Kick-off: 3-inch FPV quadcopter

Freestyle pilots want a ready-built camera drone that they fly through goggles, with 3-inch propellers, light enough for the class under 250 g. We will build 3,000 a year.

What it must do:
- Weigh under 250 g in flight with a four-cell pack of 56 x 31 x 27 mm and 88 g. The pack has an XT30 connector and is held by a 15 mm strap.
- Fit a case of 210 x 210 mm in plan, measured over the turning propellers and the antennas.
- Give thrust of at least four times its flying weight, in bursts of 1.5 seconds, in air up to 35 °C.
- Take 60 N at any motor, up or down, or head-on at the nose, with nothing broken.
- Let the pilot change a broken arm with hand tools and no soldering, and replace propellers from any hobby shop.
- Give a picture free of rotor shake, with a camera angle that can be set from level to 30 degrees up and stays there.
- Allow set-up over USB Type-C with the pack unplugged.

What it must carry:
- A digital camera 20 mm wide, with two M2 holes in each side, 13 mm apart.
- Its video unit, 33.5 x 33.5 x 13 mm, with M2 holes on a 25.5 mm square. It runs hot and needs moving air.
- Two video antennas on 3.1 mm stems, and a 2.4 GHz receiver with a 55 mm dipole.

Cost: about €150 a craft, without camera, video unit and pack.

We are a small drone builder. We can't print soft plastics, and our moulder can't fill rigid plastic walls under 1 mm. One person assembles each craft at a bench, so every piece must go on with one hand while the other drives the screws.

---

**What 250 grams leaves**

The pack takes 88 g. Four motors of the size I need weigh about 45 g, the camera 15 g, and the video unit with its antennas 21 g. That leaves about 80 g for frame, propellers, board, wires, screws and strap. They come to 89 g, so the craft flies at 258 g.

Four times the flying weight is 0.258 x 9.81 x 4 = 10.1 N, or 2.5 N a rotor. Hovering takes 0.6 N. The load that sizes the frame is the 60 N knock at a motor, some twenty times the thrust.

**Fitting four discs round a camera**

The propellers sweep 76 mm. With the arms at 45 degrees and 140 mm between opposite motors, each disc would come within 11.5 mm of the centre plane. The camera cage is 14.2 mm wide to each side, so the blades would hit it. Clearing the cage by 3.7 mm at 45 degrees takes about 158 mm between motors and longer arms.

I keep 140 mm and swing the arms to 37 degrees off the cross axis. The rotors then stand 112 mm apart across and 84 mm fore and aft. The discs clear each other by 8 mm and the cage by 3.7 mm.

**A low body, with the video unit in the wash**

The video unit could sit on top of the flight board. The capacitor on the board reaches 22.5 mm above the floor, so the unit would end at 35.5 mm and push the top plate up by about 10 mm. I put it behind the board instead, on 2 mm spacers, and end the side covers where it begins. Its sides stay open to the air from the propellers.

The frame is a sandwich: a 2 mm bottom plate, 3.5 mm arms, a 2 mm middle plate, and a 2 mm top plate on four standoffs. The pack lies on the top plate, above the blades.

**Arms that break one at a time**

A frame with its arms in one sheet has fewer screws, but one crash scraps it all. Four separate arms answer the brief. Each is held by two M2 screws, and their roots meet at the centre planes.

At the outer screw hole 5.9 mm of width is left. A knock of 60 N acts 46.5 mm away, so the stress is 60 x 46.5 / (5.9 x 3.5² / 6) = about 230 MPa, without counting help from the plates. Twill carbon laminate takes about twice that along its fibres. Aluminium weighs 1.8 times as much, which would put 12 g more on the four arms.

Plates and arms are routed from sheet, which needs no tooling. The arm is flat and plain on both faces, so turned over it serves the other diagonal.

**Thrust, torque and current**

I buy 1505 outrunners of 4000 rpm/V, with the propeller straight on the bell. By estimate, 30 mN m turns a 3 x 3 propeller at 34,000 rpm for 3.2 N, against the 2.5 N needed. The torque constant is 60 / (2π x 4000) = 2.4 mN m per ampere, so the peak takes about 13 A. The motor is good for 15 mN m lasting, and hovering takes 6. Two 2 x 5 x 2.5 mm ball bearings carry each shaft. Thrust stresses the arm to only about 12 MPa.

At that peak each motor needs 11.1 V, so the pack gives 4 x 13 x 11.1 / 14.8 = 39 A. The controller allows 40 A for two seconds and 26 A after that. The XT30 plug is rated at 30 A, so full throttle leans on the short burst.

A propeller blade thins to 0.3 mm at its trailing edge, which our moulder can't fill. We buy standard ones with a 1.5 mm bore and two M2 screws, and so can the pilot.

**Holding the camera still, at any angle**

The camera sits between two cheeks. Carbon sheet would be lighter, but the screws enter the cheeks' edges, and laminate splits when tapped there. I mill them from 3.6 mm aluminium 7075, alike on both faces, so one piece serves left and right. Shoulders on each cheek stand 0.1 mm ahead of the bottom and top plates and pass a head-on hit into the plates' edges. With the camera level, the lens reaches 58.3 mm from the craft's middle. Noses that sloped straight back to the top would leave 3 mm of it bare to a branch, so they stay steep up to the lens's top edge and keep 0.8 mm ahead of it.

A silicone damper fills each cheek's window and keeps the cheek off the camera. The lower screws are the pivot. The upper ones run in curved slots that end at 0 and 35 degrees. Tightening all four squeezes the silicone and holds the angle.

**Soft parts**

The side covers, bumpers and tail mount are TPU. We can't print it, and 3,000 craft a year carry the cost of moulds. The bumpers wrap the arm tips and are also the landing feet. The tail mount slides over the rear standoffs, holds the receiver, and spreads the antennas by 24.5 degrees to each side. Dampers and grommets are moulded silicone. The pack's rubber pad is die cut.

**One board, and wires that stay put**

One 32 mm wide board carries the controller and four motor drivers, because a second board and its wiring would eat into the €150. It stands on silicone grommets, which keep rotor shake from its gyro. An upright USB socket hangs under it and is reached through a window in the bottom plate, away from the propellers.

Three wires lie on each arm, tied near its root, and come up past the board's edge to be soldered from above. The battery leads leave through a slot behind the camera that also passes the plug. A cable tie too big for the slot takes any pull. The camera's coax lies in a bow over the board, so the camera can be levelled.

**Building and mending**

Eight press nuts go into the middle plate. The sandwich is built upside down in a nest, so all its screws come from one side. Motors and bumpers follow, then board, wiring, video unit, standoffs, covers, tail mount, camera cage, top plate and pad. The propellers go on last.

To change an arm, take off the top plate, the cage and that side's cover. Unscrew bumper and motor, cut the tie, and remove one nut and two screws. The motor stays on its wires.

**Check against the brief**

- Flying mass: missed on paper. I estimate 158 g for the pieces, 5 g for the wires, 3 g for the parts on the flight board, 4 g for the strap and 88 g for the pack, which makes 258 g. The 44 button head screws are titanium. Steel ones would weigh about 9 g, so titanium saves 9 x (1 - 4.4 / 7.8) = 4 g but costs more. More than 8 g still has to come out.
- Pack: met. It clears the blades' discs by 55.9 - 38 - 15.5 = 2.4 mm to each side, and the strap slots pass 15 mm over most of their width.
- Case: met, at 188 mm wide and about 173 mm long, against 210 mm each way.
- Thrust: to be tested. The estimate is 4 x 3.2 / 2.53 = 5.1 times the weight.
- Bursts at 35 °C: to be tested. The board has no heat sink and relies on the propellers' air, so its temperature must be measured in flight. So must that of the XT30 plug, which carries 39 A against its 30 A.
- 60 N at motor or nose: to be tested. The arm has a factor of about two on paper, but the notch at its screw hole still has to be worked in. The nose isn't shown to hold, as the lens can take the hit.
- Arm change: no step needs solder, but it is long. To be tried on the first craft.
- Propellers from any shop: met, with the common T-mount of a 1.5 mm bore and two M2 screws 5 mm apart.
- Camera angle: range met, 0 to 35 degrees where 30 is asked. Grip and freedom from shake are to be tested.
- Camera, video unit, antennas and receiver: mounts met, with camera holes 13 mm apart, a 25.5 mm square for the video unit, soft 2.9 mm tubes that grip the 3.1 mm stems, and rings for the 55 mm dipole. The video unit's cooling is to be tested.
- USB set-up: met. The socket feeds controller and receiver, and the motor drivers stay dead. The 13.4 x 7.5 mm window passes a plug's grip of 12.35 x 6.5 mm.
- 3,000 a year: not shown. The processes suit it, but the bench hours for each craft have to be timed and multiplied out.
- One-handed assembly: the building order allows it. To be tried on the first craft.
- €150: not costed. One arm shape, one cheek shape, a single board, bought propellers and routed parts without tooling serve it. Parts, moulds and labour must be priced before release.

Some weak spots are still open. The top plate has only 1 mm of laminate outside its front screw holes. The cage screws hold in 2 mm of thread. The pull on both in a 60 N hit has to be worked out, and the plate widened if it would tear. A wall or a level branch meets the cheeks first, but an upright pole thinner than about 51 mm can pass between them and strike the lens's rim. With the camera level, the lens's lower rim lies flush with the cheeks, so a branch that comes in low strikes both at once. With the camera at 30 degrees the cheeks stand 7 mm ahead of the lens and show at the sides of a wide picture. The buyer has yet to be asked whether that may stay; if not, the noses need another shape. There is no switch or fuse, so unplugging is the only way to cut the supply. The radio's disarm switch and the failsafe stop the motors before anyone reaches for the plug. Each craft must get its first power through a current limiter, so that a wiring short can't burn.

**Eight grams too many**

The mass holds up the release, until a craft with strap and pack weighs under 250 g. Plates of 1.5 mm would save 12.1 x 1.55 / 4 = 4.7 g, and the rest must come from the cheeks and the battery leads. Whether thinner plates still hold the press nuts and take the 60 N has to be worked out, and the model that follows has none of these savings yet. The nose holds up the release too, until it takes 60 N with the camera level. For that, a bar must join the cheeks' lower ends ahead of the lens's rim, to stop poles and low branches. It isn't drawn yet, and will add to the mass.

design.py (build123d, millimetres) builds the pieces and their assembly, and ends with product, the parts list, where each made piece names the folder of its shop programs. Its other words: bodies: what moves as one, the first standing still; joins: how the copies of a body hold; joints: a tree, each at 0 in the pose drawn; holds_by: the pair that keeps a setting, or hand, or load; flexible: thin and springy; stops: copies that meet at the end of a range; cables: drawn only; order: each copy with the way it comes from, and how far; show: about six seconds of the product at work; in_place: wound, tied or threaded where it sits; carries: the load of its use; yearly: how many are made in a year; spec: the ratings, loads, sizes and flows of such a product; drives: what moves each axis; tools: tool points with their payload; balances: it walks, flies, swims or balances. Part 1 of 2:

FILE: design.py
"""3-inch freestyle FPV quadcopter. The nose points to -y, its left side is +x, the origin lies under the rotors' middle."""
import math

from build123d import *


# ---- Layout
WHEELBASE = 140
ARM_ANGLE = 37  # from the cross axis
ARM_L = WHEELBASE / 2
PLATE_T = 2
ARM_T = 3.5
Z_BOTTOM = 2  # underside of the bottom plate
Z_ARM = Z_BOTTOM + PLATE_T
Z_MIDDLE = Z_ARM + ARM_T
Z_BAY = Z_MIDDLE + PLATE_T
Z_TOP = 26  # underside of the top plate
Z_DECK = Z_TOP + PLATE_T
CORNERS = [(1, 1), (-1, 1), (-1, -1), (1, -1)]  # rear left, rear right, front right, front left
SIDES = [1, -1]  # left, right

# ---- M2 button head screws, their nuts and holes
M2, M2_PITCH, M2_CORE, M2_CLEAR = 2, 0.4, 1.6, 2.2
HEAD_D, HEAD_H, HEAD_KEY = 3.5, 1.3, 1.3
LEAD_IN = 0.3  # chamfer of the plates' holes, on the side that a screw or nut comes from
SHOULDER_D, SHOULDER_L, SHOULDER_THREAD, SHOULDER_HEAD_D, SHOULDER_HEAD_H = 3, 2.5, 5.5, 4.5, 1  # a bumper's screws
NUT_AF, NUT_H, NUT_TOP = 4, 1.6, 2.2  # ISO 10511 M2, with a nylon insert
PRESS_NUT_D, PRESS_NUT_H, PRESS_NUT_SHANK, PRESS_NUT_HOLE, PRESS_NUT_DEEP = 4.4, 1, 3.1, 3, 1.8  # over its knurl, which is undrawn

# ---- Places of the screws
STACK = 25.5  # the 25.5 x 25.5 M2 pattern of flight boards and video units
CLAMP_R = 23.5  # an arm's outer clamp screw
VIDEO_Y = 36.8
CAGE_X = 12.4
CAGE_Y, FRONT_POST_Y, CHIN_SCREW_Y = -40, -25, -48.5
CHIN_EDGE = 3.4  # from a chin screw to the plate's edges; less would break out of the laminate
REAR_POST_X, REAR_POST_Y = 9.6, 60

# ---- Carbon plates: the left half of each outline and window, as corners (x, y, radius)
NOSE_Y, BROW_Y = CHIN_SCREW_Y - CHIN_EDGE, -43  # where the bottom and the top plate end against the cheeks
TOP_OUTLINE = [(4.5, -38.4, 4), (9.8, BROW_Y, 0.5), (14.5, BROW_Y, 0.8), (14.5, -22.5, 3), (12.4, -18, 5), (12.4, 17, 5), (13.2, 20, 5), (13.2, 26, 5),
               (11.9, 30, 5), (11.9, 43, 5), (12.7, 47, 5), (12.7, 63, 2.8), (7, 63, 2.4), (5, 59, 2)]
LEAD_SLOT_W, LEAD_SLOT_L, LEAD_SLOT_Y = 10.8, 5.6, -25.5  # passes an XT30 plug
FRONT_SLOT = [(1.7, -16, 0.85), (5, -12, 0.85), (5, -4.5, 0.85), (1.7, -7.5, 0.85)]
MIDDLE_SLOT = [(3.3, -1, 0.85), (6.6, 5, 2), (6.6, 18.5, 2), (3.3, 24, 0.85)]
REAR_SLOT = [(6.5, 25, 0.85), (5.6, 50, 0.85), (2.1, 50, 0.85), (2.1, 37, 3)]
TAB_X, TAB_Y, TAB_T, TAB_L = 8.8, -3, 1.6, 10  # a side cover's tab in the top plate
TAB_PLAY = 0.2
BOTTOM_OUTLINE = [(8, -55, 1), (8.6, NOSE_Y, 1), (CAGE_X + CHIN_EDGE, NOSE_Y, 2.5), (CAGE_X + CHIN_EDGE, -46.5, 3), (14, -43.5, 3), (14, -39, 3), (12.5, -34, 5),
                  (15.3, -27, 4), (15.3, -16, 1), (19.7, -19.3, 2.5), (23.8, -13.4, 3), (14, -5.5, 4),
                  (14, 5.5, 4), (23.8, 13.4, 3), (19.7, 19.3, 2.5), (15.3, 16, 1), (15.3, 26.5, 3), (13, 30, 4), (13, 43.5, 4), (15.3, 47, 3),
                  (15.3, 52, 3), (12.8, 55, 2), (12.8, 63.2, 3), (6, 63.2, 2), (4, 61, 2)]
BOTTOM_WINDOWS = [(-40, 14, 10), (0, 6, 6), (31, 15, 9), (44, 15, 9)]  # y, width, length
USB_WINDOW = (13.4, 7.5, 1.5)  # width, length, radius: passes the 12.35 x 6.5 grip of a USB Type-C plug
MIDDLE_OUTLINE = [(6, -13.5, 3), (10.5, -16.6, 3), (15.5, -16.6, 2), (19.7, -19.3, 2.5), (23.8, -13.4, 3), (14, -5.5, 4),
                  (14, 5.5, 4), (23.8, 13.4, 3), (19.7, 19.3, 2.5), (15.5, 16.6, 2), (10.5, 16.6, 3), (6, 13.5, 3)]
MIDDLE_WINDOW = 13
WINDOW_R = 2.5

# ---- Arm
ARM_W = 7
ARM_TIP_W, ARM_TIP_L = 5, 11.8
ROOT_GAP = 0.05  # each root stops this short of the centre planes
ROOT_IN, ROOT_SIDE, ROOT_END = 4, 13, 12
MOTOR_PCD = 12  # four M2 on a 12 mm circle, the face of a 1505 motor
MOTOR_HOLE = MOTOR_PCD / 2 * math.cos(math.radians(45))
PAD_LOBE_R, CLIP_HOLE = 2.5, 4.5

# ---- Bumper
BUMPER_WALL, BUMPER_TOP, BUMPER_PLAY = 1.3, 8.2, 0.1
EAR_R, EAR_SQUEEZE = 2.7, 0.2  # the screw's shoulder seats on the arm when its head has squeezed the ear so far
SOLE_T = SHOULDER_L + EAR_SQUEEZE
FOOT_W, FOOT_FROM, NOSE_FROM, TOE, TOE_H, FACET = 3.6, 3.5, 8.4, 3.2, 2.8, 1.9
DRAFT = 1

# ---- Cheeks: corners (y, z, radius)
CHEEK_T, CHIN_THREAD = 3.6, 5
CHEEK_TAIL_T, CHEEK_CHAMFER, CHEEK_GAP = 2, 0.7, 0.1
Z_TAIL = Z_TOP - CHEEK_TAIL_T
CHEEK_NOSE = [(-53.8, Z_DECK, 1.5), (-58.9, 25.8, 1.5), (-61, 8, 1.5), (-54.8, Z_BOTTOM, 1.5)]  # the second corner keeps ahead of the lens when the camera is level
CHEEK_OUTLINE = [(-22.4, Z_TAIL, 0), (-22.4, Z_TOP, 0), (BROW_Y - CHEEK_GAP, Z_TOP, 0), (BROW_Y - CHEEK_GAP, Z_DECK, 0), *CHEEK_NOSE,
                 (NOSE_Y - CHEEK_GAP, Z_BOTTOM, 0), (NOSE_Y - CHEEK_GAP, Z_ARM, 0), (-38.4, Z_ARM, 1.2), (-28.6, Z_TAIL, 1.2)]
WINDOW_TOP, WINDOW_SILL = 23.9, 5.6
WINDOW_REAR = [(-45.8, WINDOW_SILL, 1.5), (-40.2, WINDOW_SILL, 1), (-31.4, WINDOW_TOP, 1)]  # its rear edge stops the upper camera screw just past the greatest tilt
CHEEK_WINDOW = [*WINDOW_REAR, (-51.7, WINDOW_TOP, 1), (-57.2, 8.5, 1), (-47.6, 8.5, 1)]
BAR_Z, BAR_H, BAR_R, BAR_SUNK = 12.4, 1.6, 0.85, 1  # the bar between the windows lies this far under both faces

# ---- Camera (20 mm digital type, two M2 in each side) and its dampers
CAMERA_W, CAMERA_H, CAMERA_FRONT, CAMERA_BACK = 20, 20, 3.5, 8
LENS_D, LENS_L, GLASS_D, BEZEL_D = 20.6, 14.5, 14.4, 17.6
CAMERA_HOLES, CAMERA_THREAD = 13, 3
COAX_OUTLET, COAX_RISE = (6.5, 7.8, 15.3), 24  # the camera's coax leaves its upper rear edge, and passes over the shunt at the greatest tilt
PIVOT_Y, PIVOT_Z = -43.8, 8.25  # both screw heads keep 0.9 of silicone between them and the window's sill and top
TILT, TILT_MAX = 20, 35
DAMPER_T, DAMPER_HOLE, DAMPER_LIP = 2.6, 2, 1  # under the screw heads; how far its flange overlaps the cheek
CUP_D, CUP_BORE, CUP_H = 6, 3.6, 1  # a rim round each head
CAMERA_GAP = CAGE_X - CHEEK_T / 2 - CAMERA_W / 2  # filled by the damper's flange
DAMPER_WEB = CAMERA_GAP + BAR_SUNK  # between the camera and the bar
FLANGE_SQUEEZE, SEAT_SQUEEZE = 0.1, 0.3  # moulded so much thicker than they sit

# ---- Standoffs and spacers
POST_D, POST_THREAD, POST_DRILL, POST_CHAMFER = 3.5, 5.5, 7, 0.2
FRONT_POST_L, REAR_POST_L = Z_TAIL - Z_ARM, Z_TOP - Z_ARM
SLEEVE_D, SLEEVE_BORE = 5.6, 3.6
SPACER_D, SPACER_L = 4, 2

# ---- Side cover: y, then its outer face's x at the skirt, the shoulder's top and the rim
COVER_ROWS = [(FRONT_POST_Y, 15.2, 14.6, 14.2), (-15, 18.7, 15.8, 12.9), (11, 18.7, 15.8, 12.9), (20, 18.7, 16.8, 15.6)]
COVER_KNEE, COVER_SHOULDER, COVER_WALL = 16, 19.6, 1.2
COVER_SKIRT, SLEEVE_TOP = 13.6, 19
APRON_Z, APRON_W = 9.5, 7  # hangs down between the front and the rear motor's wires
COVER_OUTLINE = [(FRONT_POST_Y, Z_ARM, 0), (-20.3, Z_ARM, 0), (-19.3, 10.5, 3), (-16, COVER_SKIRT, 3), (-APRON_W / 2 - 0.8, COVER_SKIRT, 1.5), (-APRON_W / 2, APRON_Z, 1.2),
                 (APRON_W / 2, APRON_Z, 1.2), (APRON_W / 2 + 0.8, COVER_SKIRT, 1.5), (19.8, COVER_SKIRT, 1), (19.8, 20.5, 2.5),
                 (11.5, Z_TOP, 2), (-20.3, Z_TOP, 0), (-20.3, SLEEVE_TOP, 1.5), (FRONT_POST_Y, SLEEVE_TOP, 0)]
EYE_D, EYE_FROM, EYE_TO = 4.6, 17.8, 22.2  # two eyes on the ends of the stack screws
SHUT_OFF = 5  # lean of the steps in a mould's parting, and of the ledge's ends, which such a step follows

# ---- Battery pad
PAD_T = 1.5
PAD_OUTLINE = [(4.5, -21.5, 2), (9.8, -12.5, 4), (9.8, 36.5, 4), (5.8, 45, 0.6), (6.5, 25, 0.85), (2.1, 37, 3), (2.1, 42, 1)]

# ---- Antennas and the tail mount
ANTENNA_ROOT = (8, 68, 25)  # where the left stem leaves its tube
ANTENNA_RAKE, ANTENNA_SPLAY = 31, 24.5
STEM_D, STEM_IN, ANTENNA_L = 3.1, 9, 41
CAP_D, CAP_L, CAP_NECK_D, CAP_NECK_L, CAP_WALL = 13, 14.5, 4.8, 3, 0.8
TUBE_D, TUBE_BORE, TUBE_FLOOR, TUBE_MOUTH = 5.4, 2.9, 1, 3.5  # the soft tube stretches 0.2 round the stem
TUBE_HOLE = 2.5  # passes a U.FL plug
CLEAT_Y, CLEAT_Z, CLEAT_W, CLEAT_POST, CLEAT_T = 69.8, 27, 7, 4, 3
DIPOLE_Y, DIPOLE_Z, DIPOLE_L, DIPOLE_D = 68, 7, 55, 1.3
DIPOLE_T_D, DIPOLE_T_L = 3, 14  # its T lies between two closed rings
RING_D, RING_BORE, RING_FROM, RING_TO = 4.4, 1.5, 7.2, 12.2
RECEIVER_W, RECEIVER_L, RECEIVER_T, RECEIVER_Y = 11, 12, 3, 56
POCKET_WALL, POCKET_FROM, POCKET_GRIP, POCKET_SLOT = 1.1, 52.5, 0.1, 2.6  # the receiver's pocket, and the way for its coax
Z_RECEIVER = Z_TOP - POCKET_WALL - RECEIVER_T
WEB_FROM, WEB_TO, WEB_Z, WEB_BACK = 7.2, 10.4, 16, 0.6  # ties each tube to its sleeve, and ends so far behind the stems' plane

# ---- Video unit
VIDEO_W, VIDEO_H, VIDEO_CHAMFER, VIDEO_THREAD = 33.5, 13, 1.8, 4
Z_VIDEO = Z_ARM + SPACER_L
VIDEO_USB_Y = 6.5  # behind its middle, where a plug passes the arm and the motor
UFL_X, UFL_Y, UFL_D, UFL_H, UFL_SUNK = 10, 12.5, 2, 1.25, 2.2  # two U.FL sockets in its top, beside the receiver

# ---- Flight board, its grommets and capacitor
BOARD_W, BOARD_T, BOARD_HOLE = 32, 1.6, 3
BOARD_OUTLINE = [(8.8, -27.5, 1), (8.8, -21.5, 1), (14, -21.5, 1), (BOARD_W / 2, -15.5, 2), (BOARD_W / 2, 18.5, 3)]  # a tongue carries the inlet under the lead's slot
GROMMET_D, GROMMET_FOOT, GROMMET_HEAD = 4.4, 2, 1.2
Z_GROMMET = Z_BAY + PRESS_NUT_H
Z_BOARD = Z_GROMMET + GROMMET_FOOT
Z_BOARD_TOP = Z_BOARD + BOARD_T
PHASE_PAD_X, PHASE_PAD_Y = 14.7, (2, 5.6, 8.8)
BATTERY_PADS, BATTERY_PAD_Y, BATTERY_PAD_HOLE = (1.1, -3.9), -24.9, 2.3  # x of plus and minus
VIDEO_SOCKET, RECEIVER_SOCKET = (-4.3, 15.4), (5.3, 15.4)
SOCKET_PITCH, SOCKET_H = 1, 4.3  # JST SH sockets
USB_Y, BOOT_BUTTON = -17.25, (-10.2, -18.9)  # both under the board, and reached through the bottom plate
USB_W, USB_H, USB_L = 8.94, 3.16, 9.25  # shell of an upright USB Type-C receptacle
USB_LEGS, USB_LEG_HOLE, USB_LEG_D, USB_LEG_L = (2.4, 2.15), 0.7, 0.6, 1.4
CAPACITOR_D, CAPACITOR_L, CAPACITOR_Y, CAPACITOR_PITCH, CAPACITOR_LEAD = 8, 11.5, -17.3, 3.5, 0.6
CAPACITOR_HOLE, CAPACITOR_HOLE_X = 0.8, 7.6
BED_W, BED_L, BED_H, BED_UNDER = 6, 9, 1.9, 0.4  # the adhesive that the can lies in
Z_CAPACITOR = Z_BOARD_TOP + BED_UNDER + CAPACITOR_D / 2

# ---- Motor, a 1505 outrunner with nine teeth and twelve magnets
BELL_D, BELL_FROM, BELL_TO, RIM_H, SEAT_Z, SEAT_D = 19, 2.7, 10.1, 0.9, 12, 7.6
BASE_T, TUBE_OUTER, TUBE_TOP = 2.5, 6.4, 9.2
STATOR_D, STATOR_H, STATOR_Z, TEETH, POLES = 15, 5, 4, 9, 12
AIR_GAP, MAGNET_T, COIL_T = 0.2, 1.1, 0.9
SHAFT_D, STUD_D, STUD_L = 2, 1.5, 4
BEARING_D, BEARING_W, BEARING_SPLIT, BEARING_Z = 5, 2.5, 3, (1, TUBE_TOP - 2.5)  # 2 x 5 x 2.5, shielded
SPOKES = 4

# ---- Propeller 3 x 3, T-mount: bore 1.5 and two M2 screws 5 apart
HUB_D, HUB_H, PROP_SCREWS, PROP_SCREW_ANGLE, BLADES = 10, 5, 5, -25, 3
HUB_POCKET_R, HUB_POCKET_D, HUB_POCKET_H = 2.8, 2.2, 3  # cored out from below
# radius, leading edge (y, z), trailing edge (y, z), thickness
BLADE_ROWS = [(3.4, 3, 4, -3, 1.8, 1.7), (7, 4, 5.1, -4.2, 1.3, 1.6), (11, 4.9, 6.2, -5.1, 0.8, 1.45), (16, 5.2, 6.7, -5.5, 0.6, 1.3), (22, 5, 6.1, -5, 0.6, 1.15),
              (29, 4, 4.6, -4.2, 1.1, 1), (34.5, 2.8, 3.5, -3.6, 1.2, 0.8), (37.9, 1.4, 2.7, -3.2, 1.2, 0.65)]
AEROFOIL = [(0, 0.5), (0.1, 0.84), (0.3, 1), (0.65, 0.74)]  # along the chord, share of the thickness; it starts in a round nose
TRAILING_EDGE, CAMBER = 0.3, 0.04
ROTORS = [("rear left", -1, 101), ("rear right", 1, 47), ("front right", -1, 63), ("front left", 1, 4)]  # name, hand (1 anticlockwise), a blade's bearing

# ---- Leads
PHASE_D, PHASE_PITCH, PHASE_Z = 1.4, 1.5, 8.6
SHRINK_R, SHRINK_L, SHRINK_T = 54, 10, 0.3
TIE_R, TIE_W, TIE_T, TIE_TOP = 31, 2, 0.7, 10.3
TIE_HEAD_W, TIE_HEAD_L, TIE_HEAD_H = 3.8, 4.2, 3
Z_LEAD_TIE = Z_TOP - TIE_HEAD_W / 2
LEAD_D, LEAD_PITCH, LEAD_X = 3, 3.1, -1.4  # 16 AWG silicone wire, side by side in the top plate's slot
SIGNAL_D = 0.7  # 30 AWG
PLUG_W, PLUG_T, PLUG_L, PLUG_PINS, PLUG_CUP = 10.2, 5.2, 11.5, 5, 2  # XT30
PLUG_WALL, PLUG_KEY, PLUG_MOUTH_KEY = 0.6, (1.7, 1.3), (1.3, 1)  # an XT30 is bevelled on both corners of its minus end, outside and in its mouth
PLUG_AT, PLUG_TURN = (1.7, -25, 85.5), (-12, 6, -24)
LEAD_SHRINK_L = 10

DRILL_POINT = math.tan(math.radians(118 / 2))
LOW, HIGH = (Align.CENTER, Align.CENTER, Align.MIN), (Align.CENTER, Align.CENTER, Align.MAX)


def polar(r, angle):
    return r * math.cos(math.radians(angle)), r * math.sin(math.radians(angle))


def four(x, y, middle=0):
    return [(sx * x, middle + sy * y) for sx, sy in CORNERS]


def pair(x, y):
    return [(side * x, y) for side in SIDES]


def mirrored(corners):
    return [(-x, y, r) for x, y, r in reversed(corners)]


def outline(corners):
    """A face through corners (x, y, radius)."""
    with BuildSketch() as sketch:
        with BuildLine():
            FilletPolyline([corner[:2] for corner in corners], radius=[corner[2] for corner in corners], close=True)
        make_face()
    face = sketch.sketch.face()
    return face if face.normal_at().Z > 0 else -face


def turned(profile):
    """A solid turned about z from a profile of (r, z)."""
    with BuildPart() as part:
        with BuildSketch(Plane.XZ):
            with BuildLine():
                Polyline(profile, close=True)
            make_face()
        revolve(axis=Axis.Z)
    return part.part


def downward(places, z):
    """Screws whose heads bear on the level z from above."""
    return [Location((x, y, z)) for x, y in places]


def upward(places, z):
    """Screws whose heads bear on the level z from below."""
    return [Location((x, y, z), (180, 0, 0)) for x, y in places]


STACK_HOLES = four(STACK / 2, STACK / 2)
CLAMP_HOLES = four(*polar(CLAMP_R, ARM_ANGLE))
VIDEO_HOLES = four(STACK / 2, STACK / 2, VIDEO_Y)
MOTOR_HOLES = four(MOTOR_HOLE, MOTOR_HOLE)
FRONT_POSTS, REAR_POSTS = pair(CAGE_X, FRONT_POST_Y), pair(REAR_POST_X, REAR_POST_Y)
CAGE_HOLES, CHIN_HOLES = pair(CAGE_X, CAGE_Y), pair(CAGE_X, CHIN_SCREW_Y)
COVER_EYES = STACK_HOLES[::3]
BATTERY_HOLES = [(x, BATTERY_PAD_Y) for x in BATTERY_PADS]
CAPACITOR_HOLES = [(CAPACITOR_HOLE_X, CAPACITOR_Y + side * CAPACITOR_PITCH / 2) for side in SIDES]
PROP_HOLES = [polar(side * PROP_SCREWS / 2, PROP_SCREW_ANGLE) for side in SIDES]


def antenna_place(side):
    x, y, z = ANTENNA_ROOT
    return Location((side * x, y, z), (-ANTENNA_RAKE, side * ANTENNA_SPLAY, 0))


# ================================================================ Carbon frame

def make_top_plate():
    with BuildPart() as plate:
        with BuildSketch():
            add(outline(TOP_OUTLINE + mirrored(TOP_OUTLINE)))
            for slot in (FRONT_SLOT, MIDDLE_SLOT, REAR_SLOT):
                add([outline(slot), outline(mirrored(slot))], mode=Mode.SUBTRACT)
            with Locations((0, LEAD_SLOT_Y)):
                RectangleRounded(LEAD_SLOT_W, LEAD_SLOT_L, 1, mode=Mode.SUBTRACT)
            with Locations(pair(TAB_X, TAB_Y)):
                SlotCenterToCenter(TAB_L + TAB_PLAY, TAB_T + 2 * TAB_PLAY, rotation=90, mode=Mode.SUBTRACT)
        extrude(amount=PLATE_T)
        with Locations(downward(CAGE_HOLES + FRONT_POSTS + REAR_POSTS, PLATE_T)):
            CounterSinkHole(M2_CLEAR / 2, M2_CLEAR / 2 + LEAD_IN, counter_sink_angle=90)
    return plate.part


def make_bottom_plate():
    with BuildPart() as plate:
        with BuildSketch():
            add(outline(BOTTOM_OUTLINE + mirrored(BOTTOM_OUTLINE)))
            for y, width, length in BOTTOM_WINDOWS:
                with Locations((0, y)):
                    RectangleRounded(width, length, WINDOW_R, mode=Mode.SUBTRACT)
            with Locations((0, USB_Y)):
                RectangleRounded(*USB_WINDOW, mode=Mode.SUBTRACT)
        extrude(amount=PLATE_T)
        with Locations(upward(STACK_HOLES + CLAMP_HOLES + VIDEO_HOLES + FRONT_POSTS + REAR_POSTS + CHIN_HOLES + [BOOT_BUTTON], 0)):
            CounterSinkHole(M2_CLEAR / 2, M2_CLEAR / 2 + LEAD_IN, counter_sink_angle=90)
    return plate.part


def make_middle_plate():
    with BuildPart() as plate:
        with BuildSketch():
            add(outline(MIDDLE_OUTLINE + mirrored(MIDDLE_OUTLINE)))
            RectangleRounded(MIDDLE_WINDOW, MIDDLE_WINDOW, WINDOW_R, rotation=45, mode=Mode.SUBTRACT)
        extrude(amount=PLATE_T)
        with Locations(downward(STACK_HOLES + CLAMP_HOLES, PLATE_T)):
            CounterSinkHole(PRESS_NUT_HOLE / 2, PRESS_NUT_HOLE / 2 + LEAD_IN, counter_sink_angle=90)
    return plate.part


def along_arm(x, y):
    """A place of the rear left quarter, measured along and across its arm."""
    return polar(math.hypot(x, y), math.degrees(math.atan2(y, x)) - ARM_ANGLE)


def make_arm():
    """Along x from the craft's centre. Turned over, it serves the other diagonal."""
    half, tip = ARM_W / 2, ARM_TIP_W / 2
    edge = [(CLAMP_R + 3, half, 5), (ARM_L - 9, half, 3), (ARM_L - 6.5, 5.5, 0), (ARM_L - 3, 5.5, 0), (ARM_L, 5, 0), (ARM_L + 3, 5.5, 0),
            (ARM_L + 6, 5, 0), (ARM_L + 7.4, tip, 1.2), (ARM_L + ARM_TIP_L, tip, 1.5)]
    root = [(*along_arm(ROOT_GAP, ROOT_END), 0.5), (*along_arm(ROOT_GAP, ROOT_IN), 0.5), (*along_arm(ROOT_IN, ROOT_GAP), 0.5), (*along_arm(ROOT_SIDE, ROOT_GAP), 0.5)]
    with BuildPart() as arm:
        with BuildSketch():
            add(outline([*root, (15, -half, 4), *[(u, -v, r) for u, v, r in edge[1:]], *reversed(edge), (19.5, 6, 3)]))
            with Locations((ARM_L, 0)), Locations(MOTOR_HOLES):
                Circle(PAD_LOBE_R)
        extrude(amount=ARM_T)
        with Locations(along_arm(*STACK_HOLES[0]), (CLAMP_R, 0)):
            Hole(M2_CLEAR / 2)
        with Locations((ARM_L, 0)):
            Hole(CLIP_HOLE / 2)
            with Locations(MOTOR_HOLES):
                Hole(M2_CLEAR / 2)
    return arm.part


def standoff(length):
    point = M2_CORE / 2 / DRILL_POINT
    end = [(POST_D / 2, POST_CHAMFER), (POST_D / 2 - POST_CHAMFER, 0), (M2 / 2, 0), (M2 / 2, POST_THREAD), (M2_CORE / 2, POST_THREAD), (M2_CORE / 2, POST_DRILL), (0, POST_DRILL + point)]
    return turned(end + [(r, length - z) for r, z in reversed(end)])


def make_front_standoff():
    return standoff(FRONT_POST_L)


def make_rear_standoff():
    return standoff(REAR_POST_L)


# ================================================================ Camera cage

def cheek_openings():
    """What is left of a cheek's window above and below its bar."""
    with BuildSketch() as openings:
        add(outline(CHEEK_WINDOW))
        with Locations((PIVOT_Y, BAR_Z)):
            Rectangle(2 * CAMERA_H, BAR_H, mode=Mode.SUBTRACT)
        fillet(openings.vertices().filter_by_position(Axis.Y, BAR_Z - BAR_H, BAR_Z + BAR_H), BAR_R)
    return openings.sketch


def make_cheek():
    """The same on both faces, so it serves left and right."""
    with BuildPart() as cheek:
        with BuildSketch(Plane.YZ):
            add(outline(CHEEK_OUTLINE))
        extrude(amount=CHEEK_T / 2, both=True)
        nose = [edge for edge in cheek.edges().filter_by(Plane.YZ) if edge.center().Y < NOSE_Y - 1 or edge.center().Z > Z_DECK - 0.1]
        chamfer(nose, CHEEK_CHAMFER)
        with BuildSketch(Plane.YZ):
            add(cheek_openings())
        extrude(amount=CHEEK_T, both=True, mode=Mode.SUBTRACT)
        for side in SIDES:
            with BuildSketch(Plane.YZ.offset(side * CHEEK_T / 2)):
                add(outline(CHEEK_WINDOW))
            extrude(amount=-side * BAR_SUNK, mode=Mode.SUBTRACT)
        with Locations((0, FRONT_POST_Y, Z_TOP)):
            Hole(M2_CLEAR / 2, CHEEK_TAIL_T)
        with Locations((0, CAGE_Y, Z_TOP)):
            Hole(M2 / 2, Z_TOP - WINDOW_TOP)
        with Locations((0, CHIN_SCREW_Y, Z_ARM)):
            Cylinder(M2 / 2, CHIN_THREAD, align=LOW, mode=Mode.SUBTRACT)
    return cheek.part


def camera_holes(width):
    """The pivot and the arc that the upper screw swings through."""
    with BuildSketch() as holes:
        with Locations((PIVOT_Y, PIVOT_Z)):
            Circle(width / 2)
        SlotArc(Edge.make_circle(CAMERA_HOLES, Plane((PIVOT_Y, PIVOT_Z)), 90 - TILT_MAX, 90), width)
    return holes.sketch


def make_left_damper():
    """Fills the cheek's whole window, behind a flange that is trapped between cheek and camera. The face on x = 0 bears on the camera."""
    seat = DAMPER_T + SEAT_SQUEEZE
    with BuildPart() as damper:
        with BuildSketch(Plane.YZ):
            add(outline(CHEEK_WINDOW))
            offset(amount=DAMPER_LIP)
        extrude(amount=CAMERA_GAP + FLANGE_SQUEEZE)
        with BuildSketch(Plane.YZ):
            add(outline(CHEEK_WINDOW))
        extrude(amount=DAMPER_WEB)
        with BuildSketch(Plane.YZ):
            add(cheek_openings())
        extrude(amount=seat)
        with BuildSketch(Plane.YZ):
            add(cheek_openings())
            add(camera_holes(CUP_D), mode=Mode.INTERSECT)
            add(camera_holes(CUP_BORE), mode=Mode.SUBTRACT)
        extrude(amount=seat + CUP_H)
        with BuildSketch(Plane.YZ):
            add(camera_holes(DAMPER_HOLE))
        extrude(amount=seat, mode=Mode.SUBTRACT)
    return damper.part


def make_right_damper():
    return mirror(make_left_damper(), Plane.YZ)


# ================================================================ Covers and soft fittings

def cover_body(depth, rows=COVER_ROWS):
    """All that lies inboard of the left cover's outer face, sunk by depth."""
    sections = []
    for y, skirt, shoulder, rim in rows:
        drop = 0.4 * depth
        corners = [(0, 0), (skirt - depth, 0), (skirt - depth, COVER_KNEE - drop), (shoulder - depth, COVER_SHOULDER - drop), (rim - depth, Z_TOP), (rim - depth, Z_DECK + 2), (0, Z_DECK + 2)]
        sections.append(Wire.make_polygon([(x, y, z) for x, z in corners]))
    return Solid.make_loft(sections, ruled=True)


def ledge_plan(length):
    """The ledge that carries a cover's tab. It widens from the tab's inner face toward the wall."""
    inner, flare = TAB_X - TAB_T / 2, length * math.tan(math.radians(SHUT_OFF))
    end = [(inner, TAB_L / 2), (inner + length, TAB_L / 2 + flare)]
    return outline([(x, TAB_Y - y, 0) for x, y in end] + [(x, TAB_Y + y, 0) for x, y in reversed(end)])


def make_left_cover():
    """Held at three places: by its sleeve on the front standoff, and by an eye on each stack screw. The top plate keeps it down on them."""
    with BuildPart() as hollow:
        add(cover_body(COVER_WALL))
        with BuildSketch(Plane.XY.offset(EYE_FROM)):  # room for the eyes
            with Locations(COVER_EYES):
                Circle(EYE_D / 2)
                Rectangle(2 * EYE_D, EYE_D, align=(Align.MIN, Align.CENTER))
        extrude(amount=EYE_TO - EYE_FROM, mode=Mode.SUBTRACT)
    with BuildPart() as cover:
        add(cover_body(0))
        add(hollow.part, mode=Mode.SUBTRACT)
        with BuildSketch(Plane.YZ):
            add(outline(COVER_OUTLINE))
        extrude(amount=BOARD_W, mode=Mode.INTERSECT)
        with BuildSketch(Plane.XY.offset(Z_ARM)):  # sleeve on the front standoff
            with Locations(FRONT_POSTS[0]):
                Circle(SLEEVE_D / 2)
                Rectangle(SLEEVE_D / 2 - 0.3, SLEEVE_D / 2, align=Align.MIN)
        extrude(amount=SLEEVE_TOP - Z_ARM)
        with Locations(FRONT_POSTS[0]):
            Cylinder(SLEEVE_BORE / 2, Z_TOP, align=LOW, mode=Mode.SUBTRACT)
        with Locations(downward(COVER_EYES, EYE_FROM)):
            Cylinder(M2 / 2, EYE_TO - EYE_FROM, align=LOW, mode=Mode.SUBTRACT)
            Cone(M2 / 2 + LEAD_IN, M2 / 2, LEAD_IN, align=LOW, mode=Mode.SUBTRACT)
        with BuildSketch(Plane.XY.offset(Z_TOP)):  # ledge and tab
            add(ledge_plan(COVER_ROWS[1][3] - TAB_X + TAB_T / 2))
        extrude(amount=-COVER_WALL)
        with Locations((TAB_X, TAB_Y, Z_TOP)):
            Box(TAB_T, TAB_L, PLATE_T - 0.2, align=LOW)
    return cover.part


def make_right_cover():
    return mirror(make_left_cover(), Plane.YZ)


def bumper_plan(z, start, end, half, facet):
    """A level of the bumper's nose: square toward the motor, with a facet on each corner of the tip."""
    side = [(start, half, 0), (end - facet, half, 0.8), (end, half - facet, 0.8)]
    return Plane.XY.offset(z) * outline([(x, -y, r) for x, y, r in side] + side[::-1])


def bumper_pocket(z, end, half):
    return Plane.XY.offset(z) * outline([(NOSE_FROM - 1, -half, 0), (end, -half, 1.5), (end, half, 1.5), (NOSE_FROM - 1, half, 0)])


def make_bumper():
    """Along x from the motor's axis: a nose round the arm's tip, on a sole with two ears and a foot."""
    end, half = ARM_TIP_L + BUMPER_PLAY, ARM_TIP_W / 2 + BUMPER_PLAY
    lean = (BUMPER_TOP - Z_ARM) * math.tan(math.radians(DRAFT))
    ears, wall = MOTOR_HOLES[::3], BUMPER_WALL
    with BuildPart() as bumper:
        loft([bumper_plan(0, NOSE_FROM - 0.8, end + wall - TOE, half + wall - 1.2, FACET - 0.7),
              bumper_plan(TOE_H, NOSE_FROM - 1, end + wall - lean, half + wall - lean, FACET),
              bumper_plan(Z_ARM, NOSE_FROM - 1, end + wall, half + wall, FACET)], ruled=True)
        loft([bumper_plan(Z_ARM, NOSE_FROM, end + wall, half + wall, FACET), bumper_plan(BUMPER_TOP, NOSE_FROM + 0.6, end + wall - lean, half + wall - lean, FACET)], ruled=True)
        loft([bumper_pocket(Z_ARM, end, half), bumper_pocket(BUMPER_TOP, end + lean, half + lean)], ruled=True, mode=Mode.SUBTRACT)
        with BuildSketch(Plane.XY.offset(Z_ARM)):
            with Locations(ears):
                Circle(EAR_R)
            with Locations((FOOT_FROM, 0)):
                Rectangle(NOSE_FROM - 0.6 - FOOT_FROM, 2 * half + 1, align=(Align.MIN, Align.CENTER))
        extrude(amount=-SOLE_T)
        loft([Plane.XY.offset(z) * outline([(x, -w, 0), (NOSE_FROM, -w, 0), (NOSE_FROM, w, 0), (x, w, 0)])
              for z, x, w in ((0, FOOT_FROM + 1, FOOT_W / 2 - 0.3), (Z_ARM - SOLE_T, FOOT_FROM, FOOT_W / 2))])
        with Locations(ears):
            Hole(SHOULDER_D / 2)
    return bumper.part


def antenna_bore():
    """A tube's bore, with a lead-in, and a floor that stops the stem and passes its plug."""
    bore, hole, mouth, end = TUBE_BORE / 2, TUBE_HOLE / 2, TUBE_MOUTH / 2, -STEM_IN - TUBE_FLOOR
    return turned([(0, 0), (mouth, 0), (bore, bore - mouth), (bore, -STEM_IN), (hole, -STEM_IN - (bore - hole) / DRILL_POINT), (hole, end), (0, end)])


def behind_stems(z, distance=0):
    """The corner (y, z) that lies so far behind the raked plane of both antennas."""
    return ANTENNA_ROOT[1] + (z - ANTENNA_ROOT[2]) * math.tan(math.radians(ANTENNA_RAKE)) + distance, z, 0


def make_tail_mount():
    """Two sleeves on the rear standoffs carry the antennas' tubes, the receiver's pocket and the dipole's rings. Its mould opens along y."""
    floor, shoulder = Z_RECEIVER - POCKET_WALL, Z_TOP - POCKET_WALL
    back = [behind_stems(shoulder - 1, WEB_BACK), (behind_stems(shoulder - 1)[0] - 2, Z_TOP, 0)]
    bore = antenna_bore()
    with BuildPart() as mount:
        with Locations(downward(REAR_POSTS, Z_ARM)):
            Cylinder(SLEEVE_D / 2, REAR_POST_L, align=LOW)
        with BuildSketch(Plane.YZ):  # bridge
            add(outline([(POCKET_FROM, Z_TOP, 0), (POCKET_FROM, floor, 0), behind_stems(floor, WEB_BACK), *back]))
        extrude(amount=WEB_FROM, both=True)
        for side in SIDES:
            with BuildSketch(Plane.YZ.offset(side * WEB_FROM)):
                add(outline([(REAR_POST_Y, Z_TOP, 0), (REAR_POST_Y, WEB_Z, 0), behind_stems(WEB_Z, WEB_BACK), *back]))
            extrude(amount=side * (WEB_TO - WEB_FROM))
            with BuildSketch(Plane.YZ.offset(side * RING_FROM)):  # ring for a whip of the dipole
                with Locations((DIPOLE_Y, DIPOLE_Z)):
                    Circle(RING_D / 2)
                    Rectangle(DIPOLE_Y - REAR_POST_Y, RING_D, align=(Align.MAX, Align.CENTER))
                    Circle(RING_BORE / 2, mode=Mode.SUBTRACT)
            extrude(amount=side * (RING_TO - RING_FROM))
        with Locations([antenna_place(side) for side in SIDES]):
            Cylinder(TUBE_D / 2, STEM_IN + TUBE_FLOOR, align=HIGH)
            add(bore, mode=Mode.SUBTRACT)
        with Locations(Location((0, CLEAT_Y, CLEAT_Z), (-ANTENNA_RAKE, 0, 0))):  # cleat for the pack's balance lead
            Box(CLEAT_POST, CLEAT_T, 6, align=HIGH)
            Box(CLEAT_W, CLEAT_T, 1.4, align=HIGH)
        with Locations((0, RECEIVER_Y, Z_RECEIVER + RECEIVER_T / 2)):
            Box(RECEIVER_W - 2 * POCKET_GRIP, RECEIVER_L, RECEIVER_T - 2 * POCKET_GRIP, mode=Mode.SUBTRACT)
            Box(POCKET_SLOT, RECEIVER_L, RECEIVER_T, align=HIGH, mode=Mode.SUBTRACT)
        with Locations(REAR_POSTS):
            Cylinder(SLEEVE_BORE / 2, Z_TOP, align=LOW, mode=Mode.SUBTRACT)
    return mount.part


def make_battery_pad():
    with BuildPart() as pad:
        with BuildSketch():
            add(outline(PAD_OUTLINE + mirrored(PAD_OUTLINE)))
            for slot in (FRONT_SLOT, MIDDLE_SLOT):
                add([outline(slot), outline(mirrored(slot))], mode=Mode.SUBTRACT)
        extrude(amount=PAD_T)
    return pad.part


def make_grommet():
    r, waist, top = GROMMET_D / 2, BOARD_HOLE / 2, GROMMET_FOOT + BOARD_T
    return turned([(M2 / 2, 0), (r, 0), (r, GROMMET_FOOT), (waist, GROMMET_FOOT), (waist, top), (r, top), (r - 0.3, top + GROMMET_HEAD), (M2 / 2, top + GROMMET_HEAD)])


def make_flight_board():
    with BuildPart() as board:
        with BuildSketch():
            add(outline(BOARD_OUTLINE + mirrored(BOARD_OUTLINE)))
        extrude(amount=BOARD_T)
        with Locations(STACK_HOLES):
            Hole(BOARD_HOLE / 2)
        with Locations(BATTERY_HOLES):
            Hole(BATTERY_PAD_HOLE / 2)
        with Locations(CAPACITOR_HOLES):
            Hole(CAPACITOR_HOLE / 2)
        with Locations(four(*USB_LEGS, USB_Y)):
            Hole(USB_LEG_HOLE / 2)
    return board.part


# ================================================================ Bought: the propellers

def blade_stations(row):
    """Places along the camber line, and the thickness there."""
    return [(s, share * row[5]) for s, share in AEROFOIL] + [(1, TRAILING_EDGE)]


def camber_line(row):
    """A blade's middle line in (y, z), between the centres of its round nose and its trailing edge."""
    lead, trail = Vector(row[1:3]), Vector(row[3:5])
    chord, nose = (lead - trail).normalized(), blade_stations(row)[0][1]
    crown = (lead + trail) / 2 + Vector(-chord.Y, chord.X) * CAMBER * (lead - trail).length
    return Edge.make_three_point_arc(lead - chord * nose / 2, crown, trail + chord * TRAILING_EDGE / 2)


def blade_section(row):
    middle, stations = camber_line(row), blade_stations(row)
    with BuildSketch(Plane.YZ.offset(row[0])) as section:
        with BuildLine():
            upper, lower = [Spline([middle @ s + (middle % s).rotate(Axis.Z, turn) * t / 2 for s, t in stations]) for turn in (-90, 90)]
            ThreePointArc(upper @ 0, middle @ 0 - (middle % 0) * stations[0][1] / 2, lower @ 0)
            ThreePointArc(upper @ 1, middle @ 1 + (middle % 1) * TRAILING_EDGE / 2, lower @ 1)
        make_face()
    return section.sketch


def make_propeller_ccw():
    with BuildPart() as blade:
        loft([blade_section(row) for row in BLADE_ROWS])
    with BuildPart() as propeller:
        Cone(HUB_D / 2, HUB_D / 2 - HUB_H * math.tan(math.radians(DRAFT)), HUB_H, align=LOW, rotation=(0, 0, 60))
        fillet(propeller.edges().group_by(Axis.Z)[-1], 0.4)
        with PolarLocations(0, BLADES):
            add(blade.part)
        Hole(STUD_D / 2)
        with Locations(PROP_HOLES):
            Hole(M2_CLEAR / 2)
        with PolarLocations(HUB_POCKET_R, 2, PROP_SCREW_ANGLE + 90):
            Cylinder(HUB_POCKET_D / 2, HUB_POCKET_H, align=LOW, mode=Mode.SUBTRACT)
    return propeller.part


def make_propeller_cw():
    return mirror(make_propeller_ccw(), Plane.XZ)


# ================================================================ Bought: the motor, on its mounting face, leads toward -x

def make_motor_base():
    with BuildPart() as base:
        with BuildSketch():
            Circle(4.6)
            for angle in (45, -45):
                SlotCenterToCenter(MOTOR_PCD, 3.7, rotation=angle)
        extrude(amount=BASE_T)
        Cylinder(TUBE_OUTER / 2, TUBE_TOP, align=LOW)
        Cylinder(TUBE_OUTER / 2 + 0.5, STATOR_Z, align=LOW)  # the stator's shoulder
        Hole(BEARING_D / 2 - 0.4)
        Cylinder(BEARING_D / 2, BEARING_Z[0] + BEARING_W, align=LOW, mode=Mode.SUBTRACT)
        with Locations((0, 0, BEARING_Z[1])):
            Cylinder(BEARING_D / 2, BEARING_W, align=LOW, mode=Mode.SUBTRACT)
        with Locations(MOTOR_HOLES):
            Hole(M2 / 2)
    return base.part


def make_motor_stator():
    with BuildPart() as stator:
        with BuildSketch(Plane.XY.offset(STATOR_Z)):
            Circle(STATOR_D / 2)
            Circle(STATOR_D / 2 - 0.6, mode=Mode.SUBTRACT)
            with PolarLocations(STATOR_D / 2, TEETH, 180 / TEETH):
                Rectangle(2, 1.2, mode=Mode.SUBTRACT)
            with PolarLocations(STATOR_D / 3, TEETH):
                Rectangle(4.2, 1.2)
            Circle(TUBE_OUTER / 2 + 0.8)
            Circle(TUBE_OUTER / 2, mode=Mode.SUBTRACT)
        extrude(amount=STATOR_H)
    return stator.part


def make_motor_windings():
    low = STATOR_Z - COIL_T
    with BuildPart() as coil:
        with BuildSketch(Plane.YZ.offset(4.2)):
            with Locations((0, STATOR_Z + STATOR_H / 2)):
                RectangleRounded(2.8, STATOR_H + 2 * COIL_T, 1.1)
                Rectangle(1.2, STATOR_H, mode=Mode.SUBTRACT)
        extrude(amount=2.4)
    with BuildPart() as windings:
        with PolarLocations(0, TEETH):
            add(coil.part)
        with BuildSketch(Plane.XY.offset(low + 0.1)):  # the links from coil to coil
            Circle(5.3)
            Circle(4.5, mode=Mode.SUBTRACT)
        extrude(amount=0.5)
        with Locations((-5.9, 0, 0.2)):  # the three joints with the leads
            Box(2, 4.4, low + 0.3, align=LOW)
    return windings.part


def make_motor_bearing_outer():
    return turned([(BEARING_SPLIT / 2 + 0.05, 0), (BEARING_D / 2, 0), (BEARING_D / 2, BEARING_W), (BEARING_SPLIT / 2 + 0.05, BEARING_W)])


def make_motor_bearing_inner():
    return turned([(SHAFT_D / 2, 0), (BEARING_SPLIT / 2, 0), (BEARING_SPLIT / 2, BEARING_W), (SHAFT_D / 2, BEARING_W)])


def make_motor_shaft():
    r, top = SHAFT_D / 2, SEAT_Z + STUD_L
    return turned([(0, -0.3), (r, -0.3), (r, 0.3), (0.75, 0.3), (0.75, 0.7), (r, 0.7), (r, SEAT_Z), (STUD_D / 2, SEAT_Z), (STUD_D / 2, top - 0.2), (STUD_D / 2 - 0.2, top), (0, top)])


def make_motor_washer():
    return turned([(SHAFT_D / 2, 0.7), (BEARING_SPLIT / 2, 0.7), (BEARING_SPLIT / 2, BEARING_Z[0]), (SHAFT_D / 2, BEARING_Z[0])])


def make_motor_clip():
    with BuildPart() as clip:
        with BuildSketch(Plane.XY.offset(0.3)):
            Circle(1.9)
            Circle(0.75, mode=Mode.SUBTRACT)
            Rectangle(2, 1.2, align=(Align.MIN, Align.CENTER), mode=Mode.SUBTRACT)
        extrude(amount=0.4)
    return clip.part


def make_motor_flux_ring():
    inner = STATOR_D / 2 + AIR_GAP + MAGNET_T
    return turned([(inner, BELL_FROM), (BELL_D / 2 - 0.3, BELL_FROM), (BELL_D / 2, BELL_FROM + 0.3), (BELL_D / 2, BELL_TO), (inner, BELL_TO)])


def make_motor_magnets():
    inner = STATOR_D / 2 + AIR_GAP
    with BuildPart() as magnets:
        with BuildSketch(Plane.XY.offset(STATOR_Z - 0.2)):
            Circle(inner + MAGNET_T)
            Circle(inner, mode=Mode.SUBTRACT)
            with PolarLocations(inner, POLES):  # a film of glue is left behind the gaps
                Rectangle(2 * MAGNET_T - 0.3, 0.7, mode=Mode.SUBTRACT)
        extrude(amount=STATOR_H + 0.4)
    return magnets.part


def make_motor_bell():
    rim = BELL_D / 2
    r = rim - 0.8
    with BuildPart() as bell:
        add(turned([(SHAFT_D / 2, TUBE_TOP), (1.4, TUBE_TOP), (1.4, TUBE_TOP + 0.3), (SEAT_D / 2, TUBE_TOP + 0.3), (SEAT_D / 2, BELL_TO + 0.4), (r - 0.5, BELL_TO + 0.1),
                    (r - 0.5, BELL_TO), (rim, BELL_TO), (rim, BELL_TO + 0.3), (rim - 0.6, BELL_TO + RIM_H), (r, BELL_TO + RIM_H), (SEAT_D / 2, SEAT_Z - 0.4),
                    (SEAT_D / 2, SEAT_Z), (SHAFT_D / 2, SEAT_Z)]))
        with BuildSketch(Plane.XY.offset(BELL_TO)):
            Circle(r - 0.6)
            Circle(SEAT_D / 2 + 0.2, mode=Mode.SUBTRACT)
            with PolarLocations(r / 2, SPOKES):
                Rectangle(r, 1.3, mode=Mode.SUBTRACT)
        extrude(amount=SEAT_Z - BELL_TO, mode=Mode.SUBTRACT)
        with Locations(pair(PROP_SCREWS / 2, 0)):
            Hole(M2 / 2)
    return bell.part


# ================================================================ Bought: video and radio

def make_camera():
    """Level, looking along -y, with its lower screw holes on the x axis."""
    middle = CAMERA_HOLES / 2
    low, high = middle - CAMERA_H / 2, middle + CAMERA_H / 2
    with BuildPart() as camera:
        with BuildSketch(Plane.YZ):
            add(outline([(-CAMERA_FRONT, low, 0), (1.4, low, 1.5), (CAMERA_BACK, 1.8, 1), (CAMERA_BACK, high, 2), (-CAMERA_FRONT, high, 0)]))
        extrude(amount=CAMERA_W / 2, both=True)
        with BuildSketch(Plane.XZ.offset(CAMERA_FRONT)):
            with Locations((0, middle)):
                RectangleRounded(CAMERA_W, CAMERA_H, 4)
        with BuildSketch(Plane.XZ.offset(LENS_L - 4)):
            with Locations((0, middle)):
                RectangleRounded(CAMERA_W, CAMERA_H, 8)
        loft(ruled=True)
        with Locations(Location((0, 0, middle), (90, 0, 0))):
            r, bezel = LENS_D / 2, BEZEL_D / 2
            add(turned([(0, CAMERA_FRONT), (r - 0.8, CAMERA_FRONT), (r, LENS_L - 5), (r, LENS_L - 0.9), (r - 0.9, LENS_L), (bezel + 0.2, LENS_L), (bezel, LENS_L - 0.3), (bezel - 0.2, LENS_L),
                        (GLASS_D / 2 + 0.4, LENS_L), (GLASS_D / 2, LENS_L - 0.6), (GLASS_D / 2, LENS_L - 2.5), (0, LENS_L - 2.5)]))
        Box(CAMERA_W, 3 * LENS_L, 3 * CAMERA_H, mode=Mode.INTERSECT)
        with Locations([Location((side * CAMERA_W / 2, 0, z), (0, side * 90, 0)) for side in SIDES for z in (0, CAMERA_HOLES)]):
            Hole(M2 / 2, CAMERA_THREAD)
    return camera.part


def make_camera_glass():
    with BuildPart() as glass:
        with BuildSketch(Plane.XY.offset(CAMERA_HOLES / 2)):
            with BuildLine():
                Polyline((GLASS_D / 2, 1.2 - LENS_L), (GLASS_D / 2, 2.5 - LENS_L), (0, 2.5 - LENS_L), (0, 0.2 - LENS_L))
                TangentArc((0, 0.2 - LENS_L), (GLASS_D / 2, 1.2 - LENS_L), tangent=(1, 0))
            make_face()
        revolve(axis=Axis((0, 0, CAMERA_HOLES / 2), (0, 1, 0)))
    return glass.part


def make_video_unit():
    half = VIDEO_W / 2
    with BuildPart() as unit:
        with BuildSketch():
            RectangleRounded(VIDEO_W, VIDEO_W, 3)
        extrude(amount=VIDEO_H)
        chamfer(unit.edges().group_by(Axis.Z)[-1], VIDEO_CHAMFER)
        chamfer(unit.edges().group_by(Axis.Z)[0], 0.6)
        with Locations((0, 0, VIDEO_H)):  # sunk lid with cooling grooves
            Box(28, 24, 0.6, mode=Mode.SUBTRACT)
            with GridLocations(2.5, 0, 7, 1):
                Box(1, 20, 1.6, mode=Mode.SUBTRACT)
        with BuildSketch(Plane.XY.offset(7)):  # seam of the two shells
            Rectangle(VIDEO_W + 1, VIDEO_W + 1)
            RectangleRounded(VIDEO_W - 0.5, VIDEO_W - 0.5, 2.75, mode=Mode.SUBTRACT)
        extrude(amount=0.3, mode=Mode.SUBTRACT)
        with BuildSketch(Plane.YZ.offset(-half)):  # card slot and link button
            with Locations((-4, 4.5)):
                SlotOverall(16, 2.6)
            with Locations((9.5, 4.5)):
                SlotOverall(4, 2)
        extrude(amount=1, mode=Mode.SUBTRACT)
        with BuildSketch(Plane.YZ.offset(half)):  # USB Type-C socket
            with Locations((VIDEO_USB_Y, 4.5)):
                SlotOverall(8.4, 2.6)
        extrude(amount=-6, mode=Mode.SUBTRACT)
        with Locations((VIDEO_SOCKET[0], -half, VIDEO_H)):  # recess of the six-pin socket
            Box(8, 10, 6, mode=Mode.SUBTRACT)
        with Locations(downward(pair(UFL_X, UFL_Y), VIDEO_H - UFL_SUNK)):  # the antennas' sockets, each in a bay that opens to the rear
            with Locations((0, UFL_D, 0)):
                Box(2.5 * UFL_D, 4 * UFL_D + 1, UFL_SUNK, align=LOW, mode=Mode.SUBTRACT)
            Cylinder(UFL_D / 2, UFL_H, align=LOW)
        with Locations(STACK_HOLES):
            Cylinder(M2 / 2, VIDEO_THREAD, align=LOW, mode=Mode.SUBTRACT)
    return unit.part


def make_antenna_stem():
    """Jacketed coax with the patch element on its end."""
    r, patch = STEM_D / 2, ANTENNA_L - 5
    return turned([(0, -STEM_IN), (r, -STEM_IN), (r, patch), (5, patch), (5, patch + 0.8), (0, patch + 0.8)])

def make_antenna_cap():
    """A fluted can, with a seam where it meets its tapered base."""
    r, neck, foot = CAP_D / 2, CAP_NECK_D / 2, ANTENNA_L - CAP_L
    with BuildPart() as cap:
        add(turned([(STEM_D / 2, foot - CAP_NECK_L), (neck, foot - CAP_NECK_L), (neck, foot), (r - 1.6, foot), (r, foot + 2.8), (r - 0.25, foot + 3), (r, foot + 3.2),
                    (r - 0.4, ANTENNA_L - 0.6), (r - 1, ANTENNA_L), (0, ANTENNA_L),
                    (0, ANTENNA_L - CAP_WALL), (r - 0.5 - CAP_WALL, ANTENNA_L - CAP_WALL), (r - 0.2 - CAP_WALL, foot + 3), (r - 1.5 - CAP_WALL, foot + CAP_WALL), (STEM_D / 2, foot + CAP_WALL)]))
        with Locations((0, 0, foot + 4)), PolarLocations(r + 0.3, 4, 35):  # shallow flutes
            Box(1.6, 1.6, CAP_L, align=LOW, mode=Mode.SUBTRACT)
    return cap.part


def make_receiver():
    with BuildPart() as receiver:
        Box(RECEIVER_W, RECEIVER_L, RECEIVER_T, align=LOW)
        fillet(receiver.edges().filter_by(Axis.Y), 0.8)
    return receiver.part


def make_usb_port():
    """An upright USB-C socket. It hangs under the board by four legs, and opens toward -z."""
    with BuildPart() as port:
        with BuildSketch():
            SlotOverall(USB_W, USB_H)
        extrude(amount=-USB_L)
        with BuildSketch():
            for x, _ in pair(USB_LEGS[0], 0):
                with Locations((x, 0)):
                    Rectangle(USB_LEG_HOLE, 2 * USB_LEGS[1] + USB_LEG_HOLE)
        extrude(amount=-0.4)
        with Locations(four(*USB_LEGS)):
            Cylinder(USB_LEG_D / 2, USB_LEG_L, align=LOW)
        with BuildSketch(Plane.XY.offset(-USB_L)):  # USB Type-C receptacle: 8.34 x 2.56 round its tongue, 6.2 deep
            SlotOverall(8.34, 2.56)
            Rectangle(6.7, 0.7, mode=Mode.SUBTRACT)
        extrude(amount=6.2, mode=Mode.SUBTRACT)
    return port.part


def make_dipole():
    half = [(0, DIPOLE_L / 2), (DIPOLE_D / 2, DIPOLE_L / 2), (DIPOLE_D / 2, DIPOLE_T_L / 2), (DIPOLE_T_D / 2 - 0.4, DIPOLE_T_L / 2), (DIPOLE_T_D / 2, DIPOLE_T_L / 4)]
    return turned(half + [(r, -z) for r, z in reversed(half)])


# ================================================================ Bought: supply and small parts

def make_capacitor():
    """Lies along x on top of the board; the leads bend down through it."""
    with BuildPart() as capacitor:
        Cylinder(CAPACITOR_D / 2, CAPACITOR_L, rotation=(0, 90, 0))
        fillet(capacitor.edges().filter_by(GeomType.CIRCLE), 0.6)
        for y in (CAPACITOR_PITCH / 2, -CAPACITOR_PITCH / 2):
            with BuildLine():
                FilletPolyline((0, y, 0), (CAPACITOR_HOLE_X, y, 0), (CAPACITOR_HOLE_X, y, Z_BOARD - 0.5 - Z_CAPACITOR), radius=1)
            with BuildSketch(Plane.YZ):
                with Locations((y, 0)):
                    Circle(CAPACITOR_LEAD / 2)
            sweep()
    return capacitor.part


def make_capacitor_bed():
    """The bead of adhesive that the can is pressed into, so that it rides with the board and its leads carry no load."""
    with BuildPart() as bed:
        with BuildSketch():
            RectangleRounded(BED_L, BED_W, 1)
        extrude(amount=BED_H)
        with Locations((0, 0, Z_CAPACITOR - Z_BOARD_TOP)):
            Cylinder(CAPACITOR_D / 2, CAPACITOR_L, rotation=(0, 90, 0), mode=Mode.SUBTRACT)
    return bed.part


def plug_section(wall, key, r):
    x, y = PLUG_W / 2 - wall, PLUG_T / 2 - wall
    side = [(x, y, r), (key[0] - x, y, r), (-x, y - key[1], r)]
    return outline(side + [(u, -v, r) for u, v, r in reversed(side)])


def make_battery_plug():
    """Plus is the square end, toward +x; minus is the bevelled one."""
    with BuildPart() as plug:
        with BuildSketch():
            add(plug_section(0, PLUG_KEY, 0.5))
        extrude(amount=PLUG_L)
        with BuildSketch(Plane.XY.offset(PLUG_L)):
            add(plug_section(PLUG_WALL, PLUG_MOUTH_KEY, 0.3))
        extrude(amount=-7, mode=Mode.SUBTRACT)
        with Locations([(0, side * PLUG_T / 2, 1.8) for side in SIDES]):  # finger grips
            Box(7.5, 0.8, 2, mode=Mode.SUBTRACT)
        with Locations(downward(pair(PLUG_W / 2, 0), 2)):  # a notch in each narrow side
            Box(0.8, PLUG_T, 1.2, mode=Mode.SUBTRACT)
        with Locations([(x, 0, -PLUG_CUP) for x, _ in pair(PLUG_PINS / 2, 0)]):
            Cylinder(1, PLUG_L + PLUG_CUP - 1.5, align=LOW)
            Cylinder(LEAD_D / 2, PLUG_CUP, align=LOW)
    return plug.part


def make_lead_sleeve():
    r = LEAD_D / 2
    return turned([(r, 0), (r + 0.1, 0), (r + SHRINK_T, -2), (r + SHRINK_T, -LEAD_SHRINK_L), (r, -LEAD_SHRINK_L)])


def make_wire_sleeve():
    with BuildPart() as sleeve:
        with BuildSketch(Plane.YZ):
            SlotCenterToCenter(2 * PHASE_PITCH, 2 * (PHASE_Z - Z_MIDDLE))
            SlotCenterToCenter(2 * PHASE_PITCH, PHASE_PITCH, mode=Mode.SUBTRACT)
        extrude(amount=SHRINK_L / 2, both=True)
    return sleeve.part


def make_cable_tie():
    """Drawn tight round an arm and its three wires, with the head underneath."""
    def loop(out):
        return outline([(-ARM_W / 2 - out, Z_ARM - out, out), (ARM_W / 2 + out, Z_ARM - out, out), (ARM_W / 2 + out, Z_MIDDLE + 0.4 + out / 3, 0),
                        (2.2 + out / 2, TIE_TOP + out, 1 + out), (-2.2 - out / 2, TIE_TOP + out, 1 + out), (-ARM_W / 2 - out, Z_MIDDLE + 0.4 + out / 3, 0)])
    with BuildPart() as tie:
        with BuildSketch(Plane.YZ):
            add(loop(TIE_T))
            add(loop(0), mode=Mode.SUBTRACT)
        extrude(amount=TIE_W / 2, both=True)
        with Locations((0, 0, Z_ARM)):
            Box(TIE_HEAD_W, TIE_HEAD_L, TIE_HEAD_H, align=HIGH)
    return tie.part


def make_lead_tie():
    """Drawn tight round both battery leads. It is wider than the top plate's slot, and takes a pull off the solder joints."""
    with BuildPart() as tie:
        with BuildSketch():
            SlotCenterToCenter(LEAD_PITCH, LEAD_D + 2 * TIE_T)
            SlotCenterToCenter(LEAD_PITCH, LEAD_D, mode=Mode.SUBTRACT)
        extrude(amount=TIE_W / 2, both=True)
        with Locations((0, LEAD_D / 2, 0)):
            Box(TIE_HEAD_L, TIE_HEAD_H, TIE_HEAD_W, align=(Align.CENTER, Align.MIN, Align.CENTER))
    return tie.part


def make_screw(length):
    with BuildPart() as screw:
        with BuildSketch(Plane.XZ):
            with BuildLine():
                Polyline((1.05, HEAD_H), (0, HEAD_H), (0, -length), (M2_CORE / 2, -length), (M2 / 2, 0.2 - length), (M2 / 2, 0), (HEAD_D / 2, 0), (HEAD_D / 2, 0.3))
                RadiusArc((HEAD_D / 2, 0.3), (1.05, HEAD_H), -1.5)
            make_face()
        revolve(axis=Axis.Z)
        with BuildSketch(Plane.XY.offset(HEAD_H)):
            RegularPolygon(HEAD_KEY / 2, 6, major_radius=False)
        extrude(amount=-0.9, mode=Mode.SUBTRACT)
    return screw.part


def make_shoulder_screw():
    """Its shoulder passes a bumper's soft ear and seats on the arm, so the motor is clamped hard and the tip stays 1.1 short of the windings."""
    head, shoulder, tip = SHOULDER_HEAD_D / 2, SHOULDER_D / 2, -SHOULDER_L - SHOULDER_THREAD
    with BuildPart() as screw:
        add(turned([(0, tip), (M2_CORE / 2, tip), (M2 / 2, tip + 0.2), (M2 / 2, -SHOULDER_L), (shoulder, -SHOULDER_L), (shoulder, 0), (head, 0),
                    (head, SHOULDER_HEAD_H - 0.4), (head - 0.6, SHOULDER_HEAD_H), (0, SHOULDER_HEAD_H)]))
        with BuildSketch(Plane.XY.offset(SHOULDER_HEAD_H)):
            RegularPolygon(HEAD_KEY / 2, 6, major_radius=False)
        extrude(amount=-1.3, mode=Mode.SUBTRACT)
    return screw.part


def make_nut():
    with BuildPart() as nut:
        with BuildSketch():
            RegularPolygon(NUT_AF / 2, 6, major_radius=False, rotation=30)
            Circle(M2 / 2, mode=Mode.SUBTRACT)
        extrude(amount=NUT_H)
        add(turned([(M2 / 2, NUT_H), (1.9, NUT_H), (1.6, NUT_TOP), (M2 / 2, NUT_TOP)]))
    return nut.part
